**Background**

A garden-tool brand wants a robotic lawn mower for home owners, built under contract and sold under its own name. It works unattended inside a buried wire loop, returns to its dock to charge, and lives outdoors from spring to autumn. Owners complain most about the uncut strip along walls and beds.

**Goals**

- Cut 22 cm wide, at heights from 30 to 60 mm that the owner sets without tools.
- On one side, leave no more than 55 mm uncut beside the machine.
- Keep 1,500 m² in daylight, passing each spot at least three times a week on average.
- Climb 30% slopes.
- Run 0.85 h per charge at an average draw of 90 W, from a 20 V class lithium-ion battery that service can replace.
- Slow down before obstacles, and notice a touch when driving either way.

**Constraints**

- 20,000 a year, at a mid-market price: cost matters, but so do few returns.
- At most 720 × 490 × 260 mm, to suit the dock's roof and the carton, and at most 14 kg, so that one person can carry it.
- The dock is given: two contacts 81 mm apart, 151 mm above the lawn, on the machine's right flank, giving 21 V and 3 A.
- Rain and splashing to IPX4; cut grass, grit, sun and fertiliser.
- Safety to IEC 60335-2-107: fingers kept from the blades, and blades at rest within 2 s of a stop or a lift.
- Controls withstand a 250 N push and a 5 N·m twist by hand.
- The maker moulds plastics and assembles electronics and appliances. It has a toolroom and machining cells, and regular suppliers for castings, pressings, sheet metal, extrusions, rubber, springs, coatings, motors, batteries and packaging.

## Design

**What the slope, the lawn and the edge ask**

I allow 12.1 kg, or 119 N. On a 30% slope 34 N pulls the mower back, and I add a tenth of the weight for rolling in grass: 46 N together. On wheels of 102.5 mm radius, that is 2.4 N·m each.

The lawn sets the speed. At 0.36 m/s a 22 cm cut covers about 285 m² an hour. One run takes 0.85 h and 76.5 Wh; charging at 3 A takes about 2 h with its taper. Twelve hours of daylight then give about 1,000 m², so each spot of a 1,500 m² lawn gets 4.7 passes a week before turns and docking.

The edge sets the layout. In a body 440 mm wide, a centred 220 mm cutter leaves 110 mm uncut on each side, twice what is allowed. A disc large enough to reach would be 330 mm across and need far more power. So I move the spindle 67 mm to the right. The blade tips sweep a radius of 109.9 mm and pass 47 mm inside the right edge.

This frees the left side for the battery, which lies lengthwise there. In plan its hatch clears the blade shield by 7 mm, so the pack comes out with the cutter in place. Two driven wheels at the rear steer by their difference in speed; two casters, 387 mm ahead, follow.

**Drives that survive mud**

A motor without reduction would have to give the 2.4 N·m itself. A 25 W brushless motor with a 100:1 planetary gearbox gives 4.5 N·m rated and 9 N·m peak at 33 rpm, and its Hall sensors measure the travel.

I don't hang the wheel on the gearbox. The wheel's middle is 38 mm outside the outer bearing, and the bearings are 19.8 mm apart. With the whole weight on one wheel, the outer one carries 119 × 57.8 / 19.8 = 347 N. Two 6001 bearings, each rated 2.36 kN static, take that easily. They sit with a lip seal in a die-cast aluminium flange, bored in one chucking, which goes into the tub over an O-ring. The 12 mm shaft is stainless. Its flats alone would crush a polypropylene wheel at 9 N·m, so a hexagonal aluminium hub spreads the torque. The TPE tread, with two rows of 24 teeth, is moulded onto the wheel.

**Raising a cutter without letting water in**

A motorised lift would need a motor, a driver and position sensing for something set a few times a season. A hand dial does it. Its 20-tooth pinion turns a 50-tooth cam ring, so 240° at the dial becomes 96° at the ring, whose three ramps lift the motor's cup by 30 mm. The ramps climb at about 23°, too steep to hold by friction alone. The 12 N of cutter would turn the dial back with up to 12 × 0.03 / 4.19 = 0.09 N·m, so a spring leaf drops into a notch every 40°, or 5 mm of height. The gears are acetal and PA6.

A 5 N·m twist must not reach those teeth. A rib under the dial meets ribs on the deck at about 38 mm radius: 131 N on a rib 2.4 × 12 mm, or under 5 MPa in shear and 17 in bending, against about 45 for ASA.

The cup and its guide are moulded with taper, so the gap between them changes from about 0.8 to 0.5 mm over the travel, and a sliding seal would not suit it. An EPDM bellows with three deep folds closes the joint instead.

The 80 W cutter motor drives the disc directly at 2,800 rpm. Three thin blades swing on shoulder screws, each pulling outward with about 20 N (2.5 g at 92 mm), and fold back from a stone. With the blades so near the edge, fingers are the risk. On that side the shield ends in a comb with 7 mm slots, reaching 12 mm below the cut and moving with it.

**A shell that feels**

A contact strip round the nose would miss a bump in reverse. I float the whole shell on four rubber posts, and magnets in it pass Hall sensors under the sealed lid. At about 10 N/mm, still to be measured, 7 mm of travel absorbs ½ × 10,000 × 0.007² = 0.25 J. 12.1 kg at 0.2 m/s carries as much even without the motors' push, so the stop isn't shown yet and the posts may have to be stiffer. Two ultrasonic sensors slow the mower to that speed near obstacles. For lifting, a spring pushes each caster down 8 mm and a Hall sensor sees its magnet move.

**Mouldings, boards and leads**

At 20,000 a year the large pieces are injection moulded, with walls of 3.5 to 4 mm, about 1.5° of draft on walls and 0.7° on ribs. The tub is glass-filled polypropylene, stiff enough to carry the drives. The lid is PC-ABS, held by twelve screws on a 4 mm foam gasket squeezed to 2.8 mm. The white hood is ASA for the sun, the skirt black PC-ABS, and the side guard a separate polypropylene piece, because it takes the scrapes.

Ten 18650 cells as 5S2P give 18 V and 5 Ah, 90 Wh. The motors draw about 9 A rated and 16 A at peak, through a 20 A fuse and a 16 A relay that the stop switch drops. The gate drivers stay powered, so that the cutter is still braked. The main board lies over the gearmotors, and a narrow board for the pickup coils crosses the nose. Only three leads go to the shell, through sealed M8 plugs, with slack to lift it by 190 mm first. The cutter's leads have a loop for the height travel.

The red stop key floats on two pins over one switch. Two pillars under it take a hard push: 250 N on one alone is 35 MPa at its 3 mm tip. Cool ASA bears that, but in hot sun it yields sooner, so the pillars must be thicker.

**Building it and opening it again**

The tub comes first: drives, casters and boards, then cam ring, pinion and leaf. The bellows is stretched on from below, the cup lowered in, and the clamp plate screwed up under it. The lid follows with its display and keys, then the dial and wheels. The shell is plugged in and buttoned onto its posts. Shield, disc and blades go on from below, and the battery last. Blades and battery can be replaced without taking off the lid.

**Check against the brief**

- Cut: met, 219.8 mm over the tips, nominally 22 cm; 30 to 60 mm in seven settings.
- Uncut strip: met, 47 of 55 mm.
- Lawn: met by calculation, 4.7 passes a week against three, with a third of the time left for turns and docking.
- Slope: torque met, 2.4 against 4.5 N·m. Grip is to be tested: with two thirds of the weight on the drive wheels, the tread needs a friction coefficient of about 0.6. Failing that, its teeth must be deeper.
- Run: met with a new pack, 76.5 of 90 Wh. Once it has lost 15% of its capacity, nothing is left over, so larger cells must be put to the buyer.
- Battery: met, 20 V class, replaced through its own hatch.
- Obstacles and touch: to be tested. The shell moves and is sensed forward and in reverse; a purely sideways push is not sensed.
- Size and mass: met, 643 × 440 × 230 mm within 720 × 490 × 260, and 12.1 of 14 kg.
- Dock: met, blades 81 mm apart at 151 mm, charged at 3 A.
- IPX4, finger access and the 2 s stop: to be tested.
- Grit, sun and fertiliser: open. The outer PC-ABS and polypropylene need UV-stabilised grades, then weathering tests.
- Controls: twist met at the stops; push not met until the pillars are thicker, and then to be tested, since I have worked out neither the lid under them nor the key's corners.
- Cost: not costed.

Three more weak spots stay open. At full speed a bump carries 0.78 J, so if the sonars miss an obstacle the shell hits its stop ribs, whose strength I have yet to work out. The sealed body keeps the motor dry but warm, so in long grass a thermistor makes the mower slow down; by how much is to be measured. At the lowest cut the comb runs only 18 mm above the lawn and will brush the grass; if it flattens the strip, its teeth must be reshaped.

design.py (build123d, millimetres) builds the pieces and their assembly, and ends with product, the parts list, where each made piece names the folder of its shop programs. Its other words: bodies: what moves as one, the first standing still; joins: how the copies of a body hold; joints: a tree, each at 0 in the pose drawn; holds_by: the pair that keeps a setting, or hand, or load; lifted: off the floor for this move; stops: copies that meet at the end of a range; couples: gears, screws, belts and cables; followers: pushed along until they touch; rolls: how it runs on the floor; springs: their two ends; cables: drawn only; order: each copy with the way it comes from, and how far; show: about six seconds of the product at work; along: threaded on before the wire is fixed; bends: pressed aside as the other moves; yearly: how many are made in a year; spec: the ratings, loads, sizes and flows of such a product; turn: leaves its place by turning; drives: what moves each axis; tools: tool points with their payload; unit: two parts of one bought reducer or screw. Part 1 of 4:

FILE: design.py
"""Robotic lawn mower with a 220 mm side-trim cutter, two drive wheels, two casters and a floating shell."""

import math
from functools import cache

from build123d import *

# The drive axle is at x = 0, the nose points to -x, and the mower's right side is +y.


def polar(radius, degrees, about=(0, 0)):
    return (about[0] + radius * math.cos(math.radians(degrees)), about[1] + radius * math.sin(math.radians(degrees)))


def rectangle(x0, x1, y0, y1, radius=0):
    return [(x0, y0, radius), (x1, y0, radius), (x1, y1, radius), (x0, y1, radius)]


WALL, TUB_WALL = 3.5, 4
ROUND, TUB_ROUND, RIB_ROUND = WALL / 2, TUB_WALL / 2, 1  # the inside corners of the moulded walls, and the roots of rings and bosses
DRAFT = math.tan(math.radians(1.5))
FINE_DRAFT = math.tan(math.radians(0.7))  # ribs, bosses and bores

# Axes
AXLE_Z, WHEEL_Y, WHEEL_WIDTH = 102.5, 172, 48
CASTER_X, CASTER_Y, CASTER_R = -387, 95, 45
TRAIL = 18
SWIVEL_X = CASTER_X - TRAIL
DIAL_AT = (-173, 0)
MODULE, PINION_TEETH, RING_TEETH = 2, 20, 50
GEAR_DISTANCE = MODULE * (PINION_TEETH + RING_TEETH) / 2
CUTTER_BEARING = 106.5  # degrees from +x, seen from the dial
CUTTER_AT = (DIAL_AT[0] + GEAR_DISTANCE * math.cos(math.radians(CUTTER_BEARING)), GEAR_DISTANCE * math.sin(math.radians(CUTTER_BEARING)))
CUT_WIDTH, CUT_HIGH, CUT_LOW = 220, 60, 30
FLOAT = 7  # all that the gap round the deck leaves; the posts take up 0.25 J, a bump at the 0.2 m/s to which the sonars slow the mower

# Hood. Rows from nose to tail: top crease (x, half width), side crease (x, half width, z), flank at FLANK_Z (x, half width)
FLANK_Z, HOOD_EDGE_Z = 40, 209.5
ROOF = [(-530, 112), (-490, 141), (-460, 161), (-420, 182), (-360, 200), (-280, 212), (-200, 216.5), (-100, 217.5), (0, 218.5), (140, 220)]
HOOD_TAIL = [((-72, 106), (-68, 116, 213), (-52, 138)), ((-46, 104), (-45, 113, 214), (-40, 120)), ((0, 104), (0, 113, 214), (0, 118)),
             ((36, 104), (37, 113, 214), (37, 118)), ((68, 94), (73, 102, 214), (76, 107)), ((94, 68), (101, 72, 214), (106, 75)),
             ((102, 35), (109, 36, 214), (114, 37)), ((103, 0), (110, 0, 214), (115, 0))]
HOOD_ROWS = {
    -1: [((-490, 0), (-501, 0, 112), (-512, 0)), ((-488, 45), (-499, 48, 113), (-510, 50)), ((-477, 75), (-487, 88, 116), (-497, 93)),
         ((-458, 102), (-467, 121, 121), (-476, 130)), ((-430, 126), (-438, 151, 128), (-446, 162)), ((-395, 142), (-400, 176, 136), (-405, 191)),
         ((-350, 151), (-352, 192, 145), (-353, 209)), ((-290, 155), (-290, 199, 153), (-290, 218)), ((-238, 157), (-222, 200, 159), (-222, 219)),
         ((-203, 155), (-170, 199, 163), (-160, 218)), ((-170, 145), (-144, 184, 179), (-102, 214)), ((-135, 130), (-119, 158, 193), (-74, 200)),
         ((-100, 113), (-93, 132, 206), (-60, 172)), *HOOD_TAIL],
    1: [((-490, 0), (-501, 0, 112), (-512, 0)), ((-488, 45), (-499, 48, 114), (-510, 50)), ((-477, 75), (-486, 86, 121), (-497, 93)),
        ((-458, 102), (-465, 118, 132), (-478, 130)), ((-430, 126), (-436, 144, 146), (-445, 158)), ((-395, 142), (-399, 165, 159), (-404, 178)),
        ((-350, 151), (-351, 178, 170), (-353, 189)), ((-290, 155), (-290, 183, 176), (-290, 194)), ((-238, 157), (-220, 184, 176), (-220, 195)),
        ((-203, 155), (-160, 184, 176), (-158, 195)), ((-170, 145), (-125, 175, 178), (-108, 190)), ((-135, 130), (-108, 154, 193), (-80, 180)),
        ((-100, 113), (-91, 131, 206), (-60, 162)), *HOOD_TAIL]}
HOOD_EDGE = {-1: [(-472, 101, 0), (-325, 111, 28), (-291, 72, 25), (-161, 72, 20), (-151, 171, 18), (-96, 201, 60), (-68, HOOD_EDGE_Z, 40)],
             1: [(-472, 101, 4), (-461, 127, 5), (-398, 151, 200), (-320, 169, 250), (-124, 169, 6), (-93, 200, 30), (-68, HOOD_EDGE_Z, 40)]}
VISOR = [(-404, 161, 163, 149), (-384, 168, 182, 156), (-340, 176, 192, 164), (-295, 179, 198, 169), (-182, 180, 198, 169), (-150, 179, 183, 169)]  # x, root y, edge y, z
WINDOW = [(62, -67, 40), (62, 67, 40), (-254, 67, 4), (-254, -82, 42), (-132, -82, 30), (-105, -67, 30)]
WINDOW_R, WINDOW_BEVEL, COLLAR_R = 73, 1.5, 88
BAND = [(-500, -50, 0), (-250, -69, 0), (-250, 69, 0), (-500, 50, 0)]
POD_WINDOW = [(-306, 74, 14), (-306, 128, 16), (-411, 128, 4), (-424, 82, 40), (-424, 58, 3), (-352, 61, 8), (-340, 73, 8)]
HOOD_SCREWS = [(x, side * y, z) for x, y, z in ((-452, 55, 146), (-262, 136, 198), (-80, 93, 202), (88, 42, 203)) for side in (-1, 1)]

# Skirt. Rows: rim (x, half width), top of the lip z, inner edge of the ledge (x, half width, z), recess under the hood; each run is one smooth face
RIM_Z, HOOD_GAP, SKIRT_LEAN = 47, WALL + 0.7, 0.06
DECK = [(-530, 101), (-490, 130), (-460, 151), (-420, 172), (-360, 191), (-280, 203), (-200, 207), (-100, 208.5), (0, 209), (140, 209)]
SKIRT_LEFT = [((-519, 0), 64, (-505, 0, 70), 0), ((-515, 52), 64, (-502, 49, 71), 0), ((-504, 99), 64, (-489, 89, 72), 0), ((-481, 139), 64, (-469, 123, 74), 0),
              ((-448, 171), 64, (-440, 154, 77), 0), ((-406, 194), 65, (-401, 180, 80), 0), ((-354, 208), 65, (-352, 198, 82), 0), ((-290, 215), 65, (-290, 208, 74), 0),
              ((-222, 216), 65, (-222, 210, 71), 0), ((-170, 216), 65, (-168, 209, 71), 0)]
SKIRT_LEFT_ARCH = [((-96, 216), 66, (-104, 200, 98), 0), ((-50, 208), 66, (-68, 188, 98), 0), ((-30, 175), 66, (-52, 158, 98), 0), ((-30, 135), 66, (-46, 122, 98), 0)]
SKIRT_RIGHT = [((-511, 14), 72, (-500.8, 13, 80), 0.5), ((-508, 54), 92, (-497, 48, 97), 0.5), ((-500, 102), 94, (-484.8, 86.5, 98), 0.5), ((-483, 142), 97, (-464.8, 119.3, 101), 0.5),
               ((-452, 177), 102, (-434, 141, 112), 4), ((-411, 203), 106, (-396, 157, 121), 8), ((-356, 215), 109, (-350, 168, 126), 9), ((-290, 216), 110, (-290, 176, 128), 6),
               ((-220, 216), 110, (-220, 183, 130), 0), ((-139, 216), 110, (-156, 183, 133), 0)]
SKIRT_FLAP = [((-118, 216), 153, (-124, 175, 158), 1), ((-40, 216), 153, (-100, 158, 160), 2.5)]
SKIRT_RIGHT_ARCH = [((-25, 170), 153, (-78, 138, 162), 2.5), ((-25, 135), 153, (-58, 116, 164), 1.5)]
SKIRT_RUNS = {"left": (-1, 0, SKIRT_LEFT), "left arch": (-1, 10, SKIRT_LEFT_ARCH), "right": (1, 0, SKIRT_RIGHT), "flap": (1, 10, SKIRT_FLAP), "right arch": (1, 12, SKIRT_RIGHT_ARCH)}  # side, first row of the hood
TAIL_Y, TAIL_RINGS = 117, [(160, 127, 52, 117), (197, 122, 57, 116), (213, 109, 68, 85)]  # z, rear x, corner radius, half width in front
TAIL_BOW, TAIL_BOW_R = 14, 380
PLATE = rectangle(-64, 64, 174, 193, 2)  # the raised field for the warning signs, in y and z
SIGNS, SIGN_PITCH, SIGN = 8, 15.5, rectangle(-6.7, 6.7, 176, 191, 1)
FENDER_R, FENDER_ROOT, FENDER_CREASE, FENDER_TIP_Z = 126, 114.5, 134, 165
FENDER_PLAN = [(-135, 100, 0), (100, 100, 0), (100, 116, 0), (110, 134, 3), (110, 171, 5), (78, 202, 6), (-12, 202, 20), (-32, 190, 20), (-135, 184, 0)]
ARCH_X, FLAP_Y, FLAP_END = -117, 203.5, -63
SIDE_LIP = [(205, 30), (224, 30), (223, 61), (214, 68), (205, 68)]
SKIRT_ROOTS = [(-116, -70, -185, 185, 142, 200), (-290, -260, 190, 193, 110, 115), (-210, -50, 210, 220, 65, 70)]  # in these boxes the roots of the fenders, the back of the notch and the side lip are rounded
LIP_ROOM = [(205, 30), (221, 30), (219.2, 59.5, ROUND), (205, 70.5)]
GUARD_START, GUARD_END_X, GUARD_TOP, GUARD_DEPTH, GUARD_WALL, GUARD_TEETH = 52, -204, 90, 7.5, 2.4, 13
CHARGER_X, CHARGER_Z, CHARGER_Y, CHARGER_PITCH = -237, 151, 191, 81
POD_Z, POD_TOP = 180, 212
POD_WALL = 2.5
POD = [(-311, 78, 10), (-311, 124, 12), (-408, 124, 7), (-392, 62, 6), (-354, 64, 6), (-343, 78, 6)]
POD_SCREWS, POD_LEAD, POD_FLOOR, POD_LEDGE, GROMMET_SEAT = [(-328, 101), (-372, 75)], (-346, 101), 2, 1.3, 8
POSTS = [(x, side * y) for x, y in ((-278, 110), (52, 83)) for side in (-1, 1)]
POST_TOP, POST_NECK, POST_FOOT, CAP_SCREW_R, CAP_TURNS = 193, 13, (22, 3), 17.5, (90, 90, 0, 0)
POST_BARB, POST_LAND, POST_TIP, POST_LEAD = 14.5, 0.4, 11.6, 5  # the head that buttons into the skirt
SHELL_STOPS = [(-262, -28, -1), (-262, 12, -1), (70, -18, 1), (70, 18, 1)]  # x, y, way
POD_RIBS, GUARD_RIBBED = (-381, -371, -361), (0.115, 0.545)
MAGNETS, MAGNET_Z = [(-22, -84), (-22, 84)], 171

WINDOW_GAP, GUARD_PULL = 1, 135  # the guard's mould opens this many degrees from +x
GUARD_SCREWS = [0.15, 0.348, 0.58, 0.81]  # fractions of the right wall from the nose
GUARD_SCREW_Z, GUARD_PILOT = 64, 6.7
CHARGER = [(60, -15, 14), (60, 15, 13), (24, 15, 8), (17, 10, 8), (-6, 10, 8), (-18, 22, 8), (-63, 22, 10), (-63, -15, 12)]
CHARGER_SCREWS, CONTACT_WIDTH, CONTACT_THICK = [(11, -3), (-11, -3)], 28, 1.5
CONTACT = [(-14, 18.5, 3), (-14, 8.9, 0), (-15.5, 8.9, 0.8), (-15.5, 0.1, 0.8), (-3.15, 0.1, 0.8), (-3.15, -12, 1), (3.15, -12, 1), (3.15, 0.1, 0.8), (15.5, 0.1, 0.8), (15.5, 8.9, 0.8), (14, 8.9, 0), (14, 18.5, 3)]
SONAR_AT, SONAR_TOE, SONAR_D = (-399.2, 94, 196), 14.5, 18
SONAR_BOARD_AT, SONAR_BOARD, SONAR_HOLES = (-358, 101, 190), (42, 34), [(0, -12), (0, 12)]

# Chassis
FLOOR_Z, SEAM_Z, LID_Z, DECK_Z, TROUGH_Z = 100, 144, 168, 203, 68
TUB = [(90, -108, 38), (90, 108, 38), (-100, 108, 30), (-135, 138, 30), (-388, 138, 32), (-388, -138, 32), (-135, -138, 30), (-100, -108, 30)]
RIM, RIM_LOW, GROOVE, GROOVE_Z = 6.5, 136, 4, 139
LID_FOAM, LID_FOAM_GAP = 4, 0.2  # the lid's gasket is soft closed-cell EPDM foam, which the tongue squeezes by 30% without bowing the lid
LID_RIBS = [(-378, 45), (-358, 45), (-338, 45), (-272, 80)]  # x, half length
LID_EARS = [(x, side * y, side * way) for x, y, way in ((85.5, 104.5, 46), (-86, 118.5, 90), (-160, 148.5, 90), (-250, 148.5, 90), (-335, 148.5, 90), (-398.5, 45, 180)) for side in (-1, 1)]  # x, y, way out
LID_SCREWS = [(x, y) for x, y, _ in LID_EARS]
EAR, EAR_BOSS, EAR_DEPTH = [(-5.5, -13, 0), (6, -4, 4), (6, 4, 4), (-5.5, 13, 0)], 9.4, 17
GRIP, GRIP_Z = rectangle(47, 69, -4, 84, 6), 122  # the hollow under the tail that the mower is carried by
WELL_AT, WELL_R, WELL_Z = (53, -46), 34, 60
USB_AT, VENT_AT, NUT_THICK = (62, -52), (44, -32), 2.5
FINS, FIN_X, FIN_Z = [-24, 12, 48, 84], (-14, 33), 41
PAD_Y, SPIGOT_D, PAD_SCREWS = 122, 56, [(x, z) for x in (-25, 25) for z in (-24, 24)]
GLAND_R, GLAND_WIDTH, GLAND_LEAD, LEAD_ANGLE = SPIGOT_D / 2 + 1.55, 2.6, 2, 18  # for a 2 mm O-ring, squeezed by a fifth behind an ISO 3601-2 lead-in
GLAND_FLOOR = -GLAND_LEAD - GLAND_WIDTH
DOME_R, DOME_Z, SLEEVE_Z, SLEEVE_TOP, SLEEVE_R, SLEEVE_BORE = 59, 123, 106, 180, 40.2, 35.8
SLEEVE_DRAFT, LUG, LUG_Z, LUG_R, LUG_START = math.tan(math.radians(0.55)), 7, 167, 47, 46.5
DIAL_RANGE, DETENTS, GEAR_FACE, OVERRUN = 240, 9, 8, 0.6  # the cup could run this much past either end of the dial's travel
RING_RANGE = DIAL_RANGE * PINION_TEETH / RING_TEETH
LEAF_Z, LEAF_THICK, LEAF_WIDTH, LEAF_HOLES, DETENT_R, NOTCH = 134, 0.8, 7, (-27, -37), 12.7, 1.2
LEAF_BEND_R, LEAF_TAIL, LEAF_NOSE, DETENT_ANGLE = 4 * LEAF_THICK, 2, LEAF_Z - (DOME_Z + 0.05 + GEAR_FACE - NOTCH), 180
TUB_RIBS, TUB_RIB_Z = ([-342, -318, -296, -256, -215, -150, -118, -88], [-112, -84, -46, LEAF_HOLES[0], 28, 58, 90]), 122  # x, y; one runs through a boss of the leaf
TOWER_Z, TOWER_D, DROP = 113, 19.4, 8
DROP_SPRING_D, DROP_SPRING_WIRE, DROP_SPRING_Z, DROP_SPRING_FREE = 18, 0.9, 102, 29  # 7 N on the lawn, 4 N dropped; a caster carries 12 N or more
BAY_AT, HATCH_Z, BAY_Z, BAY_TOP = (-210, -91.5), 56, 58, 138  # left of the cutter and clear of its shield
BAY, HATCH, SUMP = rectangle(-24.1, 24.1, -53.8, 53.8, 8), rectangle(-35.5, 35.5, -74, 74, 9), rectangle(-39.5, 39.5, -78, 78, 13)
HATCH_SCREWS = [(x, y) for x in (-25, 25) for y in (-65, 65)]
FOAM, PACK_PAD, STANDOFF = 3, rectangle(-15, 15, -10, 30, 3), 7  # the foam is squeezed by a third
CELL_PITCH, CELL_Z, STRAP_THICK, CASE = 19.8, 2.3, 0.3, rectangle(-20.6, 20.6, -50.3, 50.3, 9)
HOLDER_DEEP, HOLDER_GAP, CELL_SOCKET, TAP_X, CASE_ROUND = 10, 0.2, 18.5, -16.5, 1
HOLDER_GATE = CELL_PITCH / 2
GATE_GROOVE = rectangle(CASE[1][0] - 4, CASE[1][0] + 0.6, HOLDER_GATE - 3.5, HOLDER_GATE + 3.5, 0.6)  # in each side of the case, for the vestige of a holder's gate
STRAP, STRAP_HOLE, END_STRAP, INSULATOR = rectangle(-17.5, 17.5, -14, 14, 2), 8.4, rectangle(-17.5, 17.5, -7.5, 7.5, 2), rectangle(-14, 14, -47.5, 42, 2)
CASE_TOP, PACK_TOP, PACK_BOARD_Z, PACK_BOARD, PACK_HOLES = 69, 80, 70.2, (37, 96), [(0, k * CELL_PITCH) for k in (-0.5, 1.5)]
PACK_REST, PACK_REST_D = (0, -1.5 * CELL_PITCH), 4  # a post under the board takes the push of the plug
INSULATOR_HOLES = [*PACK_HOLES, PACK_REST]
ISLAND = [(53, -58, 32), (53, 58, 32), (-245, 58, 4), (-245, -74, 34), (-132, -74, 25), (-105, -58, 25)]
COVER_R, COVER_TOP = 63, 219
PLINTH = [(50, -54.5, 28), (50, 54.5, 28), (-118, 54.5, 14), (-118, -54.5, 14)]
PANEL = Location((-118, 0, 213.5), (0, -1.9, 0))  # the panel's top face, from its front edge
KEYPAD, DISPLAY = rectangle(17, 103, -40, 40, 5), rectangle(22, 53, -33, 33, 3)
KEYS = [(64, -28, 10), (64, -14, 8), (64, 0, 8), (64, 14, 8), (64, 28, 10), (79, -21, 22), (79, 0, 8), (79, 14, 8), (79, 28, 8)]  # x, y, width
KEY = [(45.5, -50, 24), (45.5, 50, 24), (-5, 50, 8), (-5, -50, 8)]
KEY_FLOOR, KEY_RIM, KEY_TRAVEL, KEY_SPRINGS, SWITCH_AT = 204, 209, 2.6, [(20, -32), (20, 32)], (20, 0)
KEY_PINS, KEY_PIN_Z, KEY_SLOT = (34, 6), 212, 4  # the key floats on two pins: pressed at one edge, it tips about the far pin and moves the switch 1.5 mm
KEY_PIN_LENGTHS = (100, 108)
KEY_WEB, KEY_SKIN = 1.6, 0.6  # the keys are embossed in a skin, and click at about 3 N
SPRING_D, SPRING_WIRE, SPRING_LENGTH, SWITCH_TOP, SWITCH_GAP, KEY_PIN_SEAT = 7, 0.6, 17, KEY_FLOOR + 10, 0.3, 3.04
KEY_RIBS, KEY_STOPS = (-24, -12, 12, 24), [(20, -12), (20, 12)]  # under the key's face, for a hand's 250 N
KEY_DRAIN = rectangle(KEY_PINS[0] - 2, KEY_PINS[0] + 2, KEY_FLOOR, KEY_FLOOR + 2.2)  # in x and z
RAIN = [(-232, -3), (-232, -12)]
LEAD_SOCKETS, LEAD_HIGH, LEAD_REACH = [(-300, -45, 90), (-300, 45, -90), (-255, 122, 0)], 14, 18  # x, y, way of the lead: two sonars and the charger
DIAL_Z, DIAL_TOP, DIAL_R, SHAFT_TOP, SCALE, LOBE_ANGLE = 204, 228, 47, 219, (20, 28), 88
SCALE_GATE, GATE_POCKET = (sum(SCALE) / 2, 0), (5, 0.7)  # the scale is gated on its back, over a pocket in the dial
DIAL_STOP_R, DIAL_STOP_HALF, DIAL_STOP_ANGLE = (37, 39.4), 6, LOBE_ANGLE + 36
DIAL_BOSS_Z, JOURNAL_R, PINION_PLAY = DECK_Z - 8, 6.6, 1  # the pinion's shoulder lies under the lid's boss, with room for damp nylon to swell, and takes a pull on the dial

# Boards: place of the origin on the underside, size, holes, and the middle of each plug
MAIN_AT, MAIN_BOARD, MAIN_PORT, MAIN_MIDDLE = (17, 0, 132), (160, 164), (-17, 0, 20), (-16, 0)
MAIN_HOLES = [(-91, -76), (-91, 0), (-91, 76), (-59, -25), (-62, 19), (24, 20), (58, -76), (58, -10), (58, 76)]
MAIN_PLUGS = {"battery": (-88, -46), "charger": (-78, 76), "cutter": (-50.5, 27), "cutter hall": (-44, 13), "left motor": (-13.25, -27), "right motor": (-0.75, 27), "display": (-38, -8),
              "stop": (-56, -10), "front": (-42, -66), "bump left": (18, -75), "bump right": (18, 75), "usb": (8, 0)}
FRONT_AT, FRONT_BOARD, FRONT_HOLES = (-364, 0, 116), (30, 210), [(0, y) for y in (-98, -22, 22, 98)]
FRONT_PLUGS = {"main": (9, 0), "sonar left": (9, -36), "sonar right": (9, 36), "lift left": (9, -54), "lift right": (9, 54), "rain": (9, -70)}
PACK_TAPS = [(0, 45.5), *((TAP_X, (1.5 - k) * CELL_PITCH) for k in range(4)), (TAP_X + 1, -2 * CELL_PITCH)]
DISPLAY_PLUG, HALL_PLUG, SONAR_PLUGS, PACK_PLUG = (41, -14), (10, 0), {"lead": (12, 0), "transducer": (-17, 0)}, (0, -39)
DISPLAY_AT, DISPLAY_BOARD, DISPLAY_HOLES = (-65, 0, 200.4), (94, 94), [(x, y) for x in (-40, 38) for y in (-42.5, 42.5)]
HALL_BOARD, HALL_HOLES = (30, 24), [(-4, -8), (-4, 8)]
HALLS = [(x, side * y, z) for x, y, z in ((-368, 100, 147), (-16, 84, 157.4)) for side in (-1, 1)]  # lift: 2.7 mT of change; bump: 3.5 mT either way
BOARD_THICK, SWITCH_LEVEL, LCD_X = 1.6, 209.2, -15.5

# Drives and wheels, along the axle outward from the tub's pad
GEARBOX_AT, GEARBOX_LENGTH, MOTOR_LENGTH, GEAR_RATIO, GEARBOX_PCD = -14, 48, 46, 100, 43
BEARING_SEATS, SEAL_AT, NOSE_END, GEARBOX_PILOT = (-11.8, 8), 17, 24, 2  # the bearings have 0.2 of end play
SHAFT_D, SHAFT_START, INNER_FLATS, FLATS_FROM, FLATS_TO, FLATS, SHAFT_END = 12, -23, 8, 41, 59, 9, 72
DRIVE_FLATS = INNER_FLATS - 0.1  # the shaft's flats in the gearbox's 8 mm socket
COLLAR_D, RELIEF_D, GEARBOX_SEAT, BEARING_BORE, FLANGE_STOCK = 15, 6.2, 50.6, 27.98, 0.5  # 28 N7 for the 6001 bearings
DOWELS, DOWEL_D, DOWEL_OUT = [polar(GEARBOX_PCD / 2, a) for a in (0, 180)], 3, 3.5  # 9 N m put 210 N on each
DOWEL_LENGTH, DOWEL_LAND = 8, 1
TREAD_R, RIM_R, FACE_R, TEETH, SPOKES, WHEEL_WALL, WHEEL_TURN = 93, 87, 82.5, 24, 5, 3.4, 95
HEX_FLATS, HEX_LENGTH, HUB_HOLE = 22, FLATS_TO - FLATS_FROM - WHEEL_WALL, (FLATS + 0.05, SHAFT_D + 0.05)
CAP_LEG, CAP_BARB = 4, 5.35  # half the width of a hub cap's leg, and the depth of its barb
TOOTH_START = 2.5  # degrees from a twin spoke to the first outer tooth
SLIM_POCKET = [(23, -9, 3), (70, -5.5, 3), (70, 5.5, 3), (23, 9, 3)]
WIDE_POCKET = [(27.5, 0, 3), (66, -30, 3), (78.5, 0, 62), (66, 30, 3)]
BACK_Z, BACK_R, BACK_SCREW_R, NUT_FLOOR = -19.5, RIM_R - WHEEL_WALL - 0.8, 56, PAD_Y + FLATS_TO - WHEEL_Y
CASTER_HALF, CASTER_SCREW_R, FORK_Z, FORK_HALF, STEM_TOP = 15, 19.5, 93, 21, 163
PIN_R, PIN_HEAD, CLIP_D, CLIP_GROOVE, STEM_KNURL = 3.98, (6.5, 2.5), 7, 0.95, 17  # the casters' stems and axles
LIFT_MAGNET, STEM_GROOVE, AXLE_GROOVE = (16, 8.1, 6), SEAM_Z + 1 + DROP - FORK_Z, 2 * FORK_HALF + 0.3
STEM_GROOVES = [STEM_GROOVE, STEM_GROOVE + CLIP_GROOVE + LIFT_MAGNET[2] + 0.1]
AXLE_LENGTH = AXLE_GROOVE + 3

# Cutter, in its highest setting
BLADE, BLADE_THICK, BLADE_R = rectangle(-9, 26, -9, 9, 1), 0.6, 83.6
DISC_Z, DISC_R, HUB_PCD, CUP_Z, CUP_R, MOTOR_PCD = 60.8, 97, 32, 87, 34.8, 40
SHIELD_R, SHIELD_RIM, HUB_TOP, KEYWAY, MOTOR_GASKET, GASKET_GAP = 116, 68, 80, (2, 5), (56, 22.4), 0.8
CLAMP_TOP, CLAMP_THICK, CLAMP_PLATE = CUP_Z - 1.6, 2, (76, 23)  # a steel plate squeezes the bellows' 2 mm lip by a fifth, and stops on the cup's foot
SHIELD_Z = CLAMP_TOP - CLAMP_THICK
FOLDS, FOLD_R, FOLD_Z, FOLD_DEEP, FOLD_PITCH, FOLD_WALL, FOLD_GAP, FOLD_ROUND = 3, 36.5, 1, 16, 5.4, 1, 1.4, 0.5  # the bellows
COMB_ARC, COMB_TEETH, COMB_SLOT, COMB_LIP, COMB_TIP = (30, 150), 17, 7, CUT_HIGH - 3.5, CUT_HIGH - 12  # the finger guard on the trim side; degrees from +x
BLADE_HOLE, BLADE_BEVEL, BLADE_SHOULDER, BLADE_THREAD, BLADE_RELIEF = 5.75, 20, 0.85, 9, (3.1, 1)
BLADE_HEAD = [(2.75, 0), (2.75, BLADE_SHOULDER), (4.6, BLADE_SHOULDER), (4.6, 2), (3, 3.4)]
HUB_PROFILE = [(8, DISC_Z + 0.5), (8, DISC_Z + 3), (22, DISC_Z + 3), (22, DISC_Z + 10.5), (10, DISC_Z + 10.5), (10, HUB_TOP - 0.5), (9.5, HUB_TOP)]

def handed(corners, side):
    return [(x, side * y, r) for x, y, r in corners]


def outline(corners, grow=0, z=0):
    """A closed wire through corners (x, y, radius), grown outward by grow."""
    points = [Vector(c[0], c[1], z) for c in corners]
    turn = math.copysign(1, sum(a.cross(b).Z for a, b in zip(points, points[1:] + points[:1])))
    bends = []
    for i, corner in enumerate(corners):
        a, b = (points[i] - points[i - 1]).normalized(), (points[(i + 1) % len(points)] - points[i]).normalized()
        point = points[i] + Vector(a.Y + b.Y, -a.X - b.X) * (turn * grow / (1 + a.dot(b)))
        if len(corner) < 3 or not corner[2]:
            bends.append([point])
            continue
        radius = max(corner[2] + grow * turn * math.copysign(1, a.cross(b).Z), 0.4)
        half = math.acos(a.dot(b)) / 2
        reach = radius * math.tan(half)
        bends.append([point - a * reach, point + (b - a).normalized() * (radius / math.cos(half) - radius), point + b * reach])
    edges = []
    for bend, after in zip(bends, bends[1:] + bends[:1]):
        if len(bend) == 3:
            edges.append(Edge.make_three_point_arc(*bend))
        if (after[0] - bend[-1]).length > 1e-6:
            edges.append(Edge.make_line(bend[-1], after[0]))
    return Wire(edges)


def flank(a, b):
    """The ruled face between two edges: a plane or a cone where they allow it."""
    p, q, r, s = a @ 0, a @ 1, b @ 1, b @ 0
    if a.geom_type == GeomType.LINE and abs((q - p).cross(s - p).normalized().dot(r - p)) < 1e-8:
        return Face(Wire.make_polygon([p, q, r, s]))
    if a.geom_type == GeomType.CIRCLE:
        axis = (p - a.arc_center).cross(a % 0).normalized()
        if (b.arc_center - a.arc_center).cross(axis).length < 1e-7 and ((a % 0) - (b % 0)).length + ((a % 1) - (b % 1)).length < 1e-7:
            return Face.revolve(Edge.make_line(p, s), math.degrees(a.length / a.radius), Axis(a.arc_center, axis))
    return Face.make_surface_from_curves(a, b)


def lofted(wires):
    """A ruled loft through flat outlines that have the same edges."""
    rings = [list(wire.edges()) for wire in wires]
    return Solid(Shell([Face(wires[0]), Face(wires[-1]), *(flank(a, b) for low, high in zip(rings, rings[1:]) for a, b in zip(low, high))])).fix()


def stacked(corners, *levels):
    """A drafted body: the outline at each level (z, grow)."""
    return lofted([outline(corners, grow, z) for z, grow in levels])


def drafted(corners, z0, z1, grow=0, slope=DRAFT):
    """The outline at z0, narrowing toward z1."""
    return stacked(corners, (z0, grow), (z1, grow - slope * abs(z1 - z0)))


def rounded_end(body, end, radius):
    """The body with the rim of its lowest (end 0) or highest (end -1) face rounded."""
    return body.fillet(radius, body.faces().sort_by(Axis.Z)[end].edges())


def rounded_cut(body, tools, radius):
    """The body with the tools cut from it, and the rim of each cut rounded."""
    cut = body.cut(*tools).solid()
    return cut.fillet(radius, new_edges(body, *tools, combined=cut))


def creases(body, way, least=30):
    """The edges at which the body's faces fold by more than least degrees, to a ridge (way 1) or a valley (way -1)."""
    sides = {}
    for face in body.faces():
        for edge in face.edges():
            sides.setdefault(edge, []).append((face, edge))
    found = []
    for (face, edge), (other, _) in (pair for pair in sides.values() if len(pair) == 2):
        a, b = face.normal_at(edge @ 0.5), other.normal_at(edge @ 0.5)
        if a.get_angle(b) > least and way * a.cross(b).dot(edge % 0.5) > 0:
            found.append(edge)
    return found


def prism(corners, start, end, along="z", grow=0):
    """The outline, given in x, y (or x, z along y; y, z along x), drawn out from start to end."""
    plane = {"z": Plane.XY.offset(start), "y": Plane.XZ.offset(-start), "x": Plane.YZ.offset(start)}[along]
    return Solid.extrude(plane * Face(outline(corners, grow)), Vector(*[(end - start) * (a == along) for a in "xyz"]))


def block(x0, x1, y0, y1, z0, z1):
    return prism(rectangle(x0, x1, y0, y1), z0, z1)


def turned(profile, at=(0, 0)):
    """The profile (r, z[, radius]) revolved about the upright through at."""
    return Pos(at[0], at[1]) * Solid.revolve(Plane.XZ * Face(outline(profile)), 360, Axis.Z)


def pin(d, z0, z1, at=(0, 0), slope=0):
    """A cylinder of diameter d at z0 that narrows toward z1 by slope."""
    return turned([(0, z0), (d / 2, z0), (d / 2 - slope * abs(z1 - z0), z1), (0, z1)], at)


def tube(outer, inner, z0, z1, at=(0, 0)):
    return turned([(inner / 2, z0), (outer / 2, z0), (outer / 2, z1), (inner / 2, z1)], at)


def around(shape, count, start=0):
    return [Rot(0, 0, start + 360 * k / count) * shape for k in range(count)]


def facing(at, way):
    """The place at a point with z along way."""
    return Location(Plane(origin=at, z_dir=way))


def spacing(points):
    steps = [0]
    for a, b in zip(points, points[1:]):
        steps.append(steps[-1] + (b - a).length)
    return steps


def curve(points, steps, square=(False, False)):
    """A smooth line through points; an end that is square crosses the centre plane at a right angle."""
    if not any(square):
        return Edge.make_spline(points, parameters=steps)
    ends = [(points[i + 1] - points[i]) / (steps[i + 1] - steps[i]) for i in (0, len(points) - 2)]
    return Edge.make_spline(points, [Vector(0, e.Y, 0) if s else e for e, s in zip(ends, square)], parameters=steps, scale=False)


def inset(rings, depth, steps, square, side):
    """Rings of points from the bottom up, moved into the body so that the faces between them lie depth further in."""
    moved = []
    for j, ring in enumerate(rings):
        line, points = curve(ring, steps, square), []
        for i, point in enumerate(ring):
            along = line.tangent_at(point) * side
            normals = [along.cross(rings[k + 1][i] - rings[k][i]).normalized() for k in (j - 1, j) if 0 <= k < len(rings) - 1]
            a, b = normals[0], normals[-1]
            flat = Vector(a.X, a.Y, 0)
            points.append(point + (flat / flat.dot(a) if j == 0 else (a + b) / (1 + a.dot(b))) * depth)
        moved.append(points)
    return moved


def skinned(runs, top_z):
    """A solid from runs (rings, steps, square) that follow each other round it, with ruled faces between the rings."""
    wires = []
    for j in range(len(runs[0][0]) + 1):
        edges = [curve(rings[j] if j < len(rings) else [Vector(p.X, p.Y, top_z) for p in rings[-1]], steps, square) for rings, steps, square in runs]
        links = [(a @ 1, b @ 0) for a, b in zip(edges, edges[1:] + edges[:1])]
        wires.append(Wire([e for edge, (a, b) in zip(edges, links) for e in ([edge, Edge.make_line(a, b)] if (a - b).length > 1e-4 else [edge])]))
    return Solid.make_loft(wires, ruled=True)


def backwards(run):
    rings, steps, square = run
    return [ring[::-1] for ring in rings], [steps[-1] - s for s in steps[::-1]], square[::-1]


@cache
def roof_line(deck=False, depth=0):
    points = [Vector(x, -300, z) for x, z in (DECK if deck else ROOF)]
    line = Edge.make_spline(points)
    return Edge.make_spline([p + line.tangent_at(p).cross(Vector(0, -depth, 0)) for p in points]) if depth else line


def roof_z(x):
    return roof_line().intersect(Plane.YZ.offset(x))[0].Z


def under_roof(deck=False, depth=0, halves=False):
    line = roof_line(deck, depth)
    top = [line.trim(0, 0.5), line.trim(0.5, 1)] if halves else [line]
    corners = [line @ 1, Vector((line @ 1).X, -300, 0), Vector((line @ 0).X, -300, 0), line @ 0]
    return Solid.extrude(Face(Wire([*top, *(Edge.make_line(a, b) for a, b in zip(corners, corners[1:]))])), (0, 600, 0))


def coved(walls, roof):
    """The room between the walls and under the roof, with the corner between them rounded."""
    room = (walls & roof).solid()
    top = room.faces().filter_by(GeomType.EXTRUSION).edges()
    return room.fillet(ROUND, [edge for edge in creases(room, 1, 10) if edge in top])


# ---------------------------------------------------------------- standard parts

@cache
def tapping_screw(d, length):
    with BuildPart() as screw:
        add(turned([(0, -length), (0.1 * d, -length), (d / 2, 0.8 * d - length), (d / 2, 0), (0.95 * d, 0), (0.95 * d, 0.48 * d), (0.62 * d, 0.83 * d), (0, 0.83 * d)]))
        add([Rot(0, 0, a) * block(-0.45 * d, 0.45 * d, -0.1 * d, 0.1 * d, 0.4 * d, d) for a in (0, 90)], mode=Mode.SUBTRACT)
    return screw.part


@cache
def socket_screw(d, length, head, high, key):
    with BuildPart() as screw:
        add(turned([(0, -length), (0.39 * d, -length), (d / 2, 0.12 * d - length), (d / 2, 0), (head / 2, 0), (head / 2, 0.9 * high), (0.45 * head, high), (0, high)]))
        with BuildSketch(Plane.XY.offset(high)):
            RegularPolygon(key / 2, 6, major_radius=False)
        extrude(amount=-0.55 * high, mode=Mode.SUBTRACT)
    return screw.part


@cache
def button_screw(d, length):
    with BuildPart() as screw:
        add(turned([(0, -length), (0.39 * d, -length), (d / 2, 0.12 * d - length), (d / 2, 0), (0.95 * d, 0), (0.95 * d, 0.1 * d), (0.8 * d, 0.3 * d), (0.42 * d, 0.55 * d), (0, 0.55 * d)]))
        with BuildSketch(Plane.XY.offset(0.55 * d)):
            RegularPolygon(0.31 * d, 6, major_radius=False)
        extrude(amount=-0.33 * d, mode=Mode.SUBTRACT)
    return screw.part


def make_lock_nut():
    with BuildPart() as nut:
        with BuildSketch():
            RegularPolygon(6.5, 6, major_radius=False)
        extrude(amount=6.8)
        add(pin(12.2, 6.8, 9.2, slope=0.37))
        Cylinder(4, 30, mode=Mode.SUBTRACT)
    return nut.part


def panel_nut(d):
    with BuildPart() as nut:
        with BuildSketch():
            RegularPolygon(d / 2 + 1.5, 6, major_radius=False)
            Circle(d / 2, mode=Mode.SUBTRACT)
        extrude(amount=NUT_THICK)
    return nut.part


def make_e_clip():
    with BuildPart() as clip:
        with BuildSketch():
            Circle(CLIP_D)
            Circle(CLIP_D / 2, mode=Mode.SUBTRACT)
            Polygon((0, -2.3), (8, -4.4), (8, 4.4), (0, 2.3), align=None, mode=Mode.SUBTRACT)
        extrude(amount=0.9)
    return clip.part


def o_ring(bore, cord):
    return Solid.make_torus((bore + cord) / 2, cord / 2)


def make_cell():
    return turned([(0, 0), (8.8, 0), (9.2, 0.5), (9.2, 63.3), (8.8, 63.8), (3.3, 63.8), (3.3, 65), (0, 65)])


def make_lead_socket():
    return turned([(0, -8), (4, -8), (4, 0), (6, 0), (6, 2.5), (4, 2.5), (4, 8), (2.8, 8), (2.8, 2), (0, 2)])


def make_lead_plug():
    with BuildPart() as body:
        add(turned([(0, 2), (2.8, 2), (2.8, 8), (4.1, 8), (4.1, 3), (5.2, 3), (5.2, LEAD_HIGH + 5, 2), (0, LEAD_HIGH + 5)]))
        add(Location((0, 0, LEAD_HIGH), (0, 90, 0)) * pin(9, 0, LEAD_REACH, slope=0.07))
    return body.part


def make_key_pin(length):
    return turned([(0, 0), (1.55, 0), (1.55, 3), (1.5, 3.2), (1.5, length - 0.4), (1.1, length), (0, length)])  # knurled at the end that goes in last


def make_grommet():
    return turned([(2, -1.5), (5.5, -1.5, 0.6), (5.5, 0), (GROMMET_SEAT / 2, 0), (GROMMET_SEAT / 2, POD_FLOOR), (5.5, POD_FLOOR), (5.5, POD_FLOOR + 1.5, 0.6), (2, POD_FLOOR + 1.5)])


def make_bush():
    return turned([(4.02, -1), (7.5, -1), (7.5, 0), (5, 0), (5, 7.5), (4.6, 8), (4.02, 8)])


def make_vent():
    return turned([(0, -4), (7, -4), (8, 0), (5, 0), (5, 8), (2, 8), (2, -2), (0, -2)])


def make_usb_socket():
    with BuildPart() as socket:
        add(turned([(0, -6), (11, -6), (13, 0), (10, 0), (10, 18), (4, 22), (0, 22)]))
        add(block(-4, 4, 11, 17, -3, 0))
    return socket.part


def bare_board(size, holes, hole_d, port=None, middle=(0, 0)):
    with BuildPart() as board:
        with BuildSketch():
            with Locations(middle):
                RectangleRounded(*size, 3)
            with Locations(*holes):
                Circle(hole_d / 2, mode=Mode.SUBTRACT)
            if port:
                with Locations(port[:2]):
                    Circle(port[2] / 2, mode=Mode.SUBTRACT)
        extrude(amount=BOARD_THICK)
    return board.part


def make_main_board():
    return bare_board(MAIN_BOARD, MAIN_HOLES, 3.2, MAIN_PORT, MAIN_MIDDLE)


def make_front_board():
    return bare_board(FRONT_BOARD, FRONT_HOLES, 3.2)


def make_display_board():
    return bare_board(DISPLAY_BOARD, DISPLAY_HOLES, 3.2)


def make_hall_board():
    return bare_board(HALL_BOARD, HALL_HOLES, 2.7)


def make_sonar_board():
    return bare_board(SONAR_BOARD, SONAR_HOLES, 2.7)


def make_battery_board():
    with BuildPart() as board:
        add(bare_board(PACK_BOARD, PACK_HOLES, 2.7))
        with Locations(PACK_TAPS[0], PACK_TAPS[-1]):
            Hole(0.8)
    return board.part


# ---------------------------------------------------------------- floating shell

@cache
def hood_run(side, depth=0):
    rows = HOOD_ROWS[side]
    crease = [Vector(x, side * y, z) for _, (x, y, z), _ in rows]
    top = [Vector(x, side * y, roof_z(x)) for (x, y), _, _ in rows]
    flank = [Vector(x, side * y, FLANK_Z) for _, _, (x, y) in rows]
    steps = spacing([(a + b) / 2 for a, b in zip(crease, top)])
    rings = [flank, crease, [b + (b - a) * 0.3 for a, b in zip(crease, top)]]
    return inset(rings, depth, steps, (True, True), side) if depth else rings, steps, (True, True)


def hood_funnel(depth=0):
    """The bevelled opening round the deck."""
    levels = [(HOOD_EDGE_Z, depth * 1.6), (HOOD_EDGE_Z + 16, depth * 1.6 + 16 * WINDOW_BEVEL * 0.8)] if depth else [(200, -0.4), (211.5, 0), (218, 9), (230, 14)]
    return [stacked(WINDOW, *levels), turned([(0, levels[0][0]), *((WINDOW_R + grow, z) for z, grow in levels), (0, levels[-1][0])], CUTTER_AT)]


def hood_walls(depth=0):
    return skinned([hood_run(-1, depth), backwards(hood_run(1, depth))], 240)


def hood_collar(depth=0):
    collar = turned([(0, -42), (COLLAR_R + 12 - depth, -42), (COLLAR_R + 5 - depth, -6 - depth / 2), (COLLAR_R - depth / 2, -depth), (0, -depth)])
    return Pos(*CUTTER_AT, 221) * Rot(0, -1.8, 0) * collar


def hood_body():
    with BuildPart() as body:
        add(hood_walls())
        add(under_roof(), mode=Mode.INTERSECT)
        add(prism(BAND, 100, 230) - under_roof(depth=0.9), mode=Mode.SUBTRACT)
        add(lofted([Plane.YZ.offset(x) * outline([(root, z - 4), (edge + 0.1, z - 4), (edge, z + 2), (root, z + 7.5)]) for x, root, edge, z in VISOR]))
        add(hood_collar())
    return body.part


def hood_bosses():
    return [pin(8.2, z + 30, z, (x, y), FINE_DRAFT) for x, y, z in HOOD_SCREWS]


@cache
def under_hood():
    """All that lies below the hood's lower edge and its bosses."""
    with BuildPart() as room:
        add([prism([(-600, 0), (-600, 101), *HOOD_EDGE[side], (200, HOOD_EDGE_Z), (200, 0)], 0, side * 300, "y") for side in (-1, 1)])
        add(hood_bosses(), mode=Mode.SUBTRACT)
    return room.part

@cache
def hood_outside():
    with BuildPart() as outside:
        add(hood_body())
        add(hood_funnel(), mode=Mode.SUBTRACT)
        add([drafted(handed(POD_WINDOW, side), 230, 160, 1.2) for side in (-1, 1)], mode=Mode.SUBTRACT)
    return outside.part


@cache
def hood_room():
    window, bay = (Pos(0, 0, 0.1) * funnel for funnel in hood_funnel(WALL))
    with BuildPart() as room:
        add(rounded_cut(coved(hood_walls(WALL), under_roof(depth=WALL)), [window], ROUND))
        add(hood_collar(WALL) - window)
        add(bay, mode=Mode.SUBTRACT)
        add(hood_bosses(), mode=Mode.SUBTRACT)
        add([pin(2.9, z - 1, z + 11, (x, y), FINE_DRAFT) for x, y, z in HOOD_SCREWS])
    return room.part


def make_hood():
    with BuildPart() as hood:
        add(hood_outside())
        add(hood_room(), mode=Mode.SUBTRACT)
        add(under_hood(), mode=Mode.SUBTRACT)
    return hood.part


@cache
def skirt_run(name, depth=0):
    side, first, rows = SKIRT_RUNS[name]
    square = (name == "left", False)
    _, crease, top = (ring[first:first + len(rows)] for ring in hood_run(side, HOOD_GAP)[0])
    rim = [Vector(x, side * y, RIM_Z) for (x, y), _, _, _ in rows]
    ledge = [Vector(x, side * y, z) for _, _, (x, y, z), _ in rows]
    if name == "right":
        crease[0], top[0] = (p + Vector(0, ledge[0].Y, 0) for p in (crease[0], top[0]))
    steps = spacing([(a + b + c) / 3 for a, b, c in zip(rim, crease, top)])
    line = curve(rim, steps, square)
    inward = [line.tangent_at(p).cross(Vector(0, 0, side)) for p in rim]
    rise = [n * SKIRT_LEAN + Vector(0, 0, 1) for n in inward]
    rings = [[p - up * 7 for p, up in zip(rim, rise)], [p + up * (row[1] - RIM_Z) for p, up, row in zip(rim, rise, rows)], ledge,
             [p + n * row[3] for p, n, row in zip(crease, inward, rows)], top]
    return inset(rings, depth, steps, square, side) if depth else rings, steps, square


@cache
def right_rim():
    rings, steps, square = skirt_run("right")
    return curve(rings[0], steps, square)


def right_wall(along, z, out=0):
    """The point of the skirt's right wall at a fraction of its run from the nose, and the wall's normal."""
    line = right_rim()
    outward = Vector(0, 0, 1).cross(line % along)
    return line @ along + outward * (out - SKIRT_LEAN * (z - (line @ 0).Z)) + Vector(0, 0, z - (line @ 0).Z), (outward + Vector(0, 0, SKIRT_LEAN)).normalized()


def fender(side, depth=0):
    r, y = FENDER_R - depth, FENDER_ROOT + depth
    ring = turned([(0, y - 5), (r - 8, y), (r, FENDER_CREASE + depth / 5), (r - 0.5, 260), (0, 260)])
    return Pos(0, 0, AXLE_Z) * Rot(-90 * side, 0, 0) * ring


def wheel_room(side):
    """The room under a fender."""
    r = FENDER_R - WALL
    ring = turned([(0, TAIL_Y - 1.9), (r - 7.5, TAIL_Y - 0.4, ROUND), (r, FENDER_CREASE + 0.6), (r - 0.35, FLAP_Y + 12), (0, FLAP_Y + 12)])
    return Pos(0, 0, AXLE_Z) * Rot(-90 * side, 0, 0) * ring


def tail_body(depth=0):
    rings = []
    for z, x, r, front in TAIL_RINGS:
        y = TAIL_Y - (z - TAIL_RINGS[1][0]) * DRAFT
        half = [(-125, front, 0), (-52, y, 0), (x - TAIL_BOW, y, r)]
        rings.append(outline([*handed(half, -1), (x, 0, TAIL_BOW_R), *half[::-1]], -depth, z - depth / 2))
    return lofted(rings)


def charger_holder(depth=0):
    plan = rectangle(CHARGER_X - 66, CHARGER_X + 64, 150, CHARGER_Y, 4 + depth / 2)
    holder = stacked(plan, (100, 51 * FINE_DRAFT - depth), (167 - depth, -(16 - depth) * FINE_DRAFT - depth))
    return rounded_end(holder, -1, ROUND) if depth else holder


def skirt_walls(depth=0):
    """The inside corners are rounded: in the room that at the top of the lip, outside those behind the ledge and round the charger's holder."""
    runs = [*(backwards(skirt_run(name, depth)) for name in ("left arch", "left")), *(skirt_run(name, depth) for name in ("right", "flap", "right arch"))]
    walls = skinned(runs, 240)
    if depth:
        lip = [point for name in ("left", "right", "flap") for point in skirt_run(name, depth)[0][1]]
        return walls.fillet(ROUND, [edge for edge in walls.edges() if edge @ 0 in lip and edge @ 1 in lip])
    walls = (walls + charger_holder()).solid()
    return walls.fillet(ROUND, [edge for edge in creases(walls, -1, 28) if (edge @ 0.5).X < -150 and (edge @ 0.5).Z < 170])


def skirt_wells(depth=0):
    """The wells for the pods, the hood's bosses and the heads of the posts."""
    wells = [drafted(handed(POD_WINDOW, side), 225, POD_Z - depth, 1.5 + depth) for side in (-1, 1)]
    wells += [pin(14 + 2 * depth, z + 30, z - depth, (x, y), DRAFT) for x, y, z in HOOD_SCREWS]
    return [rounded_end(well, 0, ROUND + depth / 2) for well in wells] + [pin(POST_NECK + 8.2 + 2 * depth, 225, POST_TOP + WALL - depth, at, DRAFT) for at in POSTS]


@cache
def skirt_body(depth=0):
    """The skirt without its fenders, or with depth the room under it."""
    walls, tail, wells, roof = skirt_walls(depth), tail_body(depth), skirt_wells(depth), under_roof(True, depth, halves=depth > 0)
    notch = drafted(rectangle(CHARGER_X - 68, CHARGER_X - 10, 188, 230, 4), 135, 112.5 - depth, depth + 1.5, 0.08)
    with BuildPart() as body:
        if depth:
            add(rounded_cut(coved(walls, roof) + coved(tail, roof), wells, ROUND))
            add(notch, mode=Mode.SUBTRACT)
            add(charger_holder(depth))
        else:
            add((walls + tail) & roof)
            add([*wells, notch - charger_holder()], mode=Mode.SUBTRACT)
        add(prism(LIP_ROOM if depth else SIDE_LIP, GUARD_END_X + 0.5 + depth, FLAP_END + 10, "x"))
    return body.part


def magnet_posts():
    return [Pos(*at, MAGNET_Z) * turned([(5.05, 0), (6.6, 0), (7.1, 45), (0, 45), (0, 34), (3.9, 34), (4.2, 3), (5.05, 3)]) for at in MAGNETS]


@cache
def under_skirt():
    """All that lies below the skirt's lower edge: the ground side, the wheel arches and the tail."""
    tail = [(-60, 183), (62, 183), (84, FENDER_TIP_Z + 2), (200, FENDER_TIP_Z + 2), (200, 0)]
    with BuildPart() as room:
        add(block(-600, 200, -300, 300, 0, RIM_Z))
        add(prism([(-108, 0), (-108, RIM_Z - 0.3), (-99.7, RIM_Z + 0.3, 5), (-100, 66), (ARCH_X, 96), (ARCH_X, 140), (-60, 140), *tail], -300, 0, "y"))
        add(prism([(ARCH_X - 1.5, 0), (ARCH_X, 140), (-60, 140), *tail], 0, FLAP_Y, "y"))
        add(prism([(FLAP_END + 1, 0), (FLAP_END - 1, 130, 5), (-113, 153), (-113, 183), *tail[1:]], FLAP_Y, 300, "y"))
        add(prism([(-100, 100), (-100, 183), (0, 183), (0, 100)], -TAIL_Y - 8, TAIL_Y + 8, "y"))
        add([wheel_room(side) & block(ARCH_X, 200, -FLAP_Y, FLAP_Y, 130, 300) for side in (-1, 1)])
        add(magnet_posts(), mode=Mode.SUBTRACT)
    return room.part


@cache
def skirt_outside():
    roots = [block(*box) for box in SKIRT_ROOTS]
    with BuildPart() as outside:
        add(skirt_body())
        for side in (-1, 1):
            add(fender(side) & drafted(handed(FENDER_PLAN, side), 141, 240, 1, FINE_DRAFT))
        fillet([edge for edge in creases(outside.part, -1, 45) if any(box.is_inside(edge @ 0.5) for box in roots)], RIB_ROUND)
        signs = [Pos(0, (k - (SIGNS - 1) / 2) * SIGN_PITCH) * prism(SIGN, 100, 130, "x") for k in range(SIGNS)]
        add((prism(PLATE, 100, 130, "x") & Pos(0.8, 0) * tail_body()).cut(*signs))
        add([drafted(WINDOW, 225, 190, 0.5 - WINDOW_GAP), pin(2 * (WINDOW_R - WINDOW_GAP) + 1, 225, 190, CUTTER_AT, DRAFT)], mode=Mode.SUBTRACT)
        add([pin(4, z + 1, z - 5, (x, y)) for x, y, z in HOOD_SCREWS], mode=Mode.SUBTRACT)
        add([pin(d, POD_Z + 1, POD_Z - 5, (x, side * y)) for side in (-1, 1) for d, (x, y) in [(4, POD_SCREWS[0]), (4, POD_SCREWS[1]), (18, POD_LEAD)]], mode=Mode.SUBTRACT)
        add([pin(POST_NECK + 0.1, POST_TOP - 2, POST_TOP + 5, at) for at in POSTS], mode=Mode.SUBTRACT)
    return outside.part


def stop_rib(x, y, way, long):
    """The plan of a bump stop: its face at x, and a web that backs it along way."""
    half = [(0, 7), (2.6, 7), (2.6, 1.3), (long, 1.3)]
    return [(x + way * u, y + v) for u, v in [*half, *((u, -v) for u, v in half[::-1])]]


@cache
def skirt_room():
    with BuildPart() as room:
        add(skirt_body(WALL))
        add(magnet_posts(), mode=Mode.SUBTRACT)
        add([drafted(stop_rib(x, y, way, 24), 212, 180, 0, FINE_DRAFT / 2 + 0.003) for x, y, way in SHELL_STOPS], mode=Mode.SUBTRACT)
    return room.part


def charger_place():
    return Location((CHARGER_X, CHARGER_Y + 0.03, CHARGER_Z), (-90 + math.degrees(math.atan(FINE_DRAFT)), 0, 0))


def skirt_side_holes():
    """The holes for the guard's screws, and those for the charging block's bosses and tabs."""
    guard = [facing(*right_wall(along, GUARD_SCREW_Z)) * pin(3.4, -WALL - 0.3, 1) for along in GUARD_SCREWS]
    tabs = [prism(rectangle(x - 4.5, x + 4.5, -2.5, 2.5, 1), -WALL - 0.3, 1) for x in (-CHARGER_PITCH / 2, CHARGER_PITCH / 2)]
    return guard, [charger_place() * hole for hole in [*tabs, *(pin(6.8, -WALL - 0.3, 1, at) for at in CHARGER_SCREWS)]]


def make_skirt():
    with BuildPart() as skirt:
        add(skirt_outside())
        add(skirt_room(), mode=Mode.SUBTRACT)
        add(under_skirt(), mode=Mode.SUBTRACT)
        add([hole for holes in skirt_side_holes() for hole in holes], mode=Mode.SUBTRACT)
    return skirt.part


def guard_place():
    """The guard's own z is the way its mould opens."""
    return Location(Plane(origin=(-420, 180, GUARD_SCREW_Z), x_dir=(0, 0, 1), z_dir=(*polar(1, GUARD_PULL), 0)))


def along_wall(section, start=0, end=0.95, count=18):
    """The section (out from the wall, z) swept along the skirt's right wall."""
    stations = [start + (end - start) * k / count for k in range(count + 1)]
    rails = [Edge.make_spline([right_wall(s, z, out)[0] for s in stations], parameters=stations) for out, z in section]
    faces = [Face.make_surface_from_curves(a, b) for a, b in zip(rails, rails[1:] + rails[:1])]
    return Solid(Shell([*faces, *(Face(Wire.make_polygon([rail @ t for rail in rails])) for t in (0, 1))])).fix()


@cache
def guard_body(depth=0):
    """The guard with its back filled in, or with depth the hollow in its back."""
    low, top, out = RIM_Z + depth, GUARD_TOP - depth * 1.1, GUARD_DEPTH - depth
    with BuildPart() as body:
        add(along_wall([(-4, low - 0.6), (out, low), (out + 1, top - 7 + depth * 0.6), (out - 2, top - 3.5 + depth * 0.3), (-4, top + 1.5)]))
        end = GUARD_END_X - depth * 1.6
        add(lofted([Plane.XZ.offset(-y) * outline([(end - cut, 30), (end - cut, 65), (end - cut - 49, 100), (-100, 100), (-100, 30)]) for y, cut in ((205, -12), (230, 16))]), mode=Mode.SUBTRACT)
        add(prism([(-530, 0), (-490, 0), (-490, GUARD_START + depth * 1.5), (-505, GUARD_START + 2 + depth * 1.5), (-530, GUARD_START + 37 + depth * 1.5)], 30, 100), mode=Mode.SUBTRACT)
        scoops = []
        for k in range(GUARD_TEETH):
            a, b, c = (GUARD_RIBBED[0] + (GUARD_RIBBED[1] - GUARD_RIBBED[0]) * (k + f) / GUARD_TEETH for f in (0.03, 0.72, 0.97))
            scoop = lambda z, deep: Wire.make_polygon([right_wall(s, z, o - depth * 0.9)[0] for s, o in ((a, GUARD_DEPTH + 1.2), (b, GUARD_DEPTH + 1 - deep), (c, GUARD_DEPTH + 1.2), (b, 20))])
            scoops.append(lofted([scoop(44, 5.2), scoop(74 + depth, 4), scoop(79 + depth, -0.4)]))
        add(scoops, mode=Mode.SUBTRACT)
    return body.part


@cache
def behind_guard():
    """All that lies behind the guard's back, seen along the way its mould opens."""
    stations, pull, across = [k / 18 for k in range(19)], Vector(*polar(1, GUARD_PULL)), Vector(*polar(1, GUARD_PULL - 90))
    wires = []
    for z in (15, 120):
        back = Edge.make_spline([right_wall(s, z, 0.3)[0] for s in stations], parameters=stations)
        start, end = back @ 0 - across * 60, back @ 1 + across * 60
        corners = [back @ 1, end, end - pull * 200, start - pull * 250, start, back @ 0]
        wires.append(Wire([back, *(Edge.make_line(a, b) for a, b in zip(corners, corners[1:]))]))
    return lofted(wires)


def guard_bosses():
    return [facing(*right_wall(along, GUARD_SCREW_Z)) for along in GUARD_SCREWS]


def guard_pad(along):
    """A screw pad in the guard's hollow, flared on the side that would lie in the mould's shadow."""
    foot, normal = right_wall(along, GUARD_SCREW_Z)
    plane = Plane(origin=foot, x_dir=normal.cross(Vector(0, 0, 1)), z_dir=normal)
    pull = Vector(*polar(1, GUARD_PULL))
    shadow = GUARD_DEPTH * pull.dot(plane.x_dir) / pull.dot(normal)
    return plane * lofted([outline(rectangle(-2.6, 2.6, -2.6, 2.6), 0, 0.05), outline(rectangle(min(shadow, 0) - 3, max(shadow, 0) + 3, -3, 3), 0, GUARD_DEPTH)])


@cache
def guard_hollow():
    with BuildPart() as hollow:
        add([guard_body(GUARD_WALL), behind_guard()])
        add([guard_pad(along) for along in GUARD_SCREWS], mode=Mode.SUBTRACT)
    return hollow.part


def make_guard():
    into = guard_place().inverse()
    with BuildPart() as guard:
        add(into * guard_body())
        add([into * guard_hollow(), *(into * place * pin(2.3, -1, GUARD_PILOT) for place in guard_bosses())], mode=Mode.SUBTRACT)
    return guard.part


def charger_body(depth=0):
    with BuildPart() as body:
        add(stacked(CHARGER, (-depth, -depth + depth * DRAFT), (4 - depth * 0.7, -depth - 0.2), (5.5 - depth, -depth - 1.5)))
        for x in (-CHARGER_PITCH / 2, CHARGER_PITCH / 2):
            add(stacked(rectangle(x - 19, x + 19, -9.5, 9.5, 9.4), (2 - depth, 0.4 - depth * 0.6), (9 - depth * 0.5, -depth * 0.6), (11 - depth, -2 - depth * 0.3)))
    return body.part


def make_charging_block():
    with BuildPart() as part:
        add(charger_body())
        add(charger_body(2), mode=Mode.SUBTRACT)
        x = (CONTACT_WIDTH - CHARGER_PITCH) / 2 + 0.8
        add(lofted([outline(rectangle(x + back, x + long, -half, half), 0, z) for z, back, long, half in ((5, 4, 9.5, 3.4), (9.7, 0, 6.6, 2.6), (17, 0.3, 1.8, 1.2))]) - charger_body(2))
        add([pin(6.6, 4, 0.15 - WALL, at, DRAFT) for at in CHARGER_SCREWS])
        add([pin(2.3, -4, 3.6, at) for at in CHARGER_SCREWS], mode=Mode.SUBTRACT)
        add([block(x + 0.02 - CONTACT_WIDTH / 2, x - 0.02 + CONTACT_WIDTH / 2, 0.02 - CONTACT_THICK / 2, CONTACT_THICK / 2 - 0.02, 8, 12) for x in (-CHARGER_PITCH / 2, CHARGER_PITCH / 2)], mode=Mode.SUBTRACT)
    return part.part


def make_charging_blade():
    with BuildPart() as blade:
        add(prism(CONTACT, 0, CONTACT_THICK))
    return blade.part


def pod_top(short):
    """The pod's plan, shortened at the rear."""
    return [(x - short * (x > -320), y, r) for x, y, r in POD]


def pod_room(side):
    levels = [(POD, POD_Z - POD_WALL, 0), (POD, POD_TOP - 11, -1), (pod_top(10), POD_TOP - 1.5 - POD_WALL, -2.1)]
    room = lofted([outline(handed(corners, side), grow - POD_WALL, z) for corners, z, grow in levels])
    return room.fillet(2, [edge for edge in room.edges() if (edge @ 0).Z > POD_Z and abs((edge @ 0).Z - (edge @ 1).Z) < 0.01])


def pod_body(side, depth=0):
    nose = pod_top(7)
    levels = [(POD, POD_Z - abs(depth), 0), (POD, POD_TOP - 10 - depth / 3, -1), (nose, POD_TOP - 4 - depth * 0.7, -1.8), (nose, POD_TOP - 1.5 - depth, -5)]
    return lofted([outline(handed(corners, side), grow - depth, z) for corners, z, grow in levels])


def sonar_place(side):
    x, y, z = SONAR_AT
    return facing((x, side * y, z), (*polar(1, 180 + side * SONAR_TOE), 0))


def make_pod(side):
    x, y, z = SONAR_BOARD_AT
    with BuildPart() as pod:
        add(pod_body(side))
        add([pod_body(side, -1.4) & drafted(rectangle(x - 3.9, x + 3.9, -200, 200), POD_Z, POD_TOP - 0.8, 0, FINE_DRAFT) for x in POD_RIBS])
        add(drafted(handed([(-324, 89, 5), (-324, 113, 5), (-400, 113, 2), (-394, 89, 2)], side), POD_TOP - 2.5, POD_TOP - 0.2))
        add(pod_room(side), mode=Mode.SUBTRACT)
        add(drafted(handed(POD, side), POD_Z, POD_Z + POD_FLOOR, -POD_LEDGE), mode=Mode.SUBTRACT)
        add([pin(7.6, POD_TOP - 3, POD_Z + POD_FLOOR, (px, side * py), FINE_DRAFT) for px, py in POD_SCREWS])
        add([pin(2.9, POD_Z, POD_TOP - 6, (px, side * py), FINE_DRAFT / 2 + 0.003) for px, py in POD_SCREWS], mode=Mode.SUBTRACT)
        add([pin(5.4, POD_TOP - 3, z + BOARD_THICK, (x + px, side * y + py), FINE_DRAFT) for px, py in SONAR_HOLES])
        add([pin(1.8, z, z + 9, (x + px, side * y + py)) for px, py in SONAR_HOLES], mode=Mode.SUBTRACT)
        add(sonar_place(side) * pin(SONAR_D, -4.5, 3), mode=Mode.SUBTRACT)
    return pod.part


def make_right_pod():
    return make_pod(1)


def make_left_pod():
    return make_pod(-1)
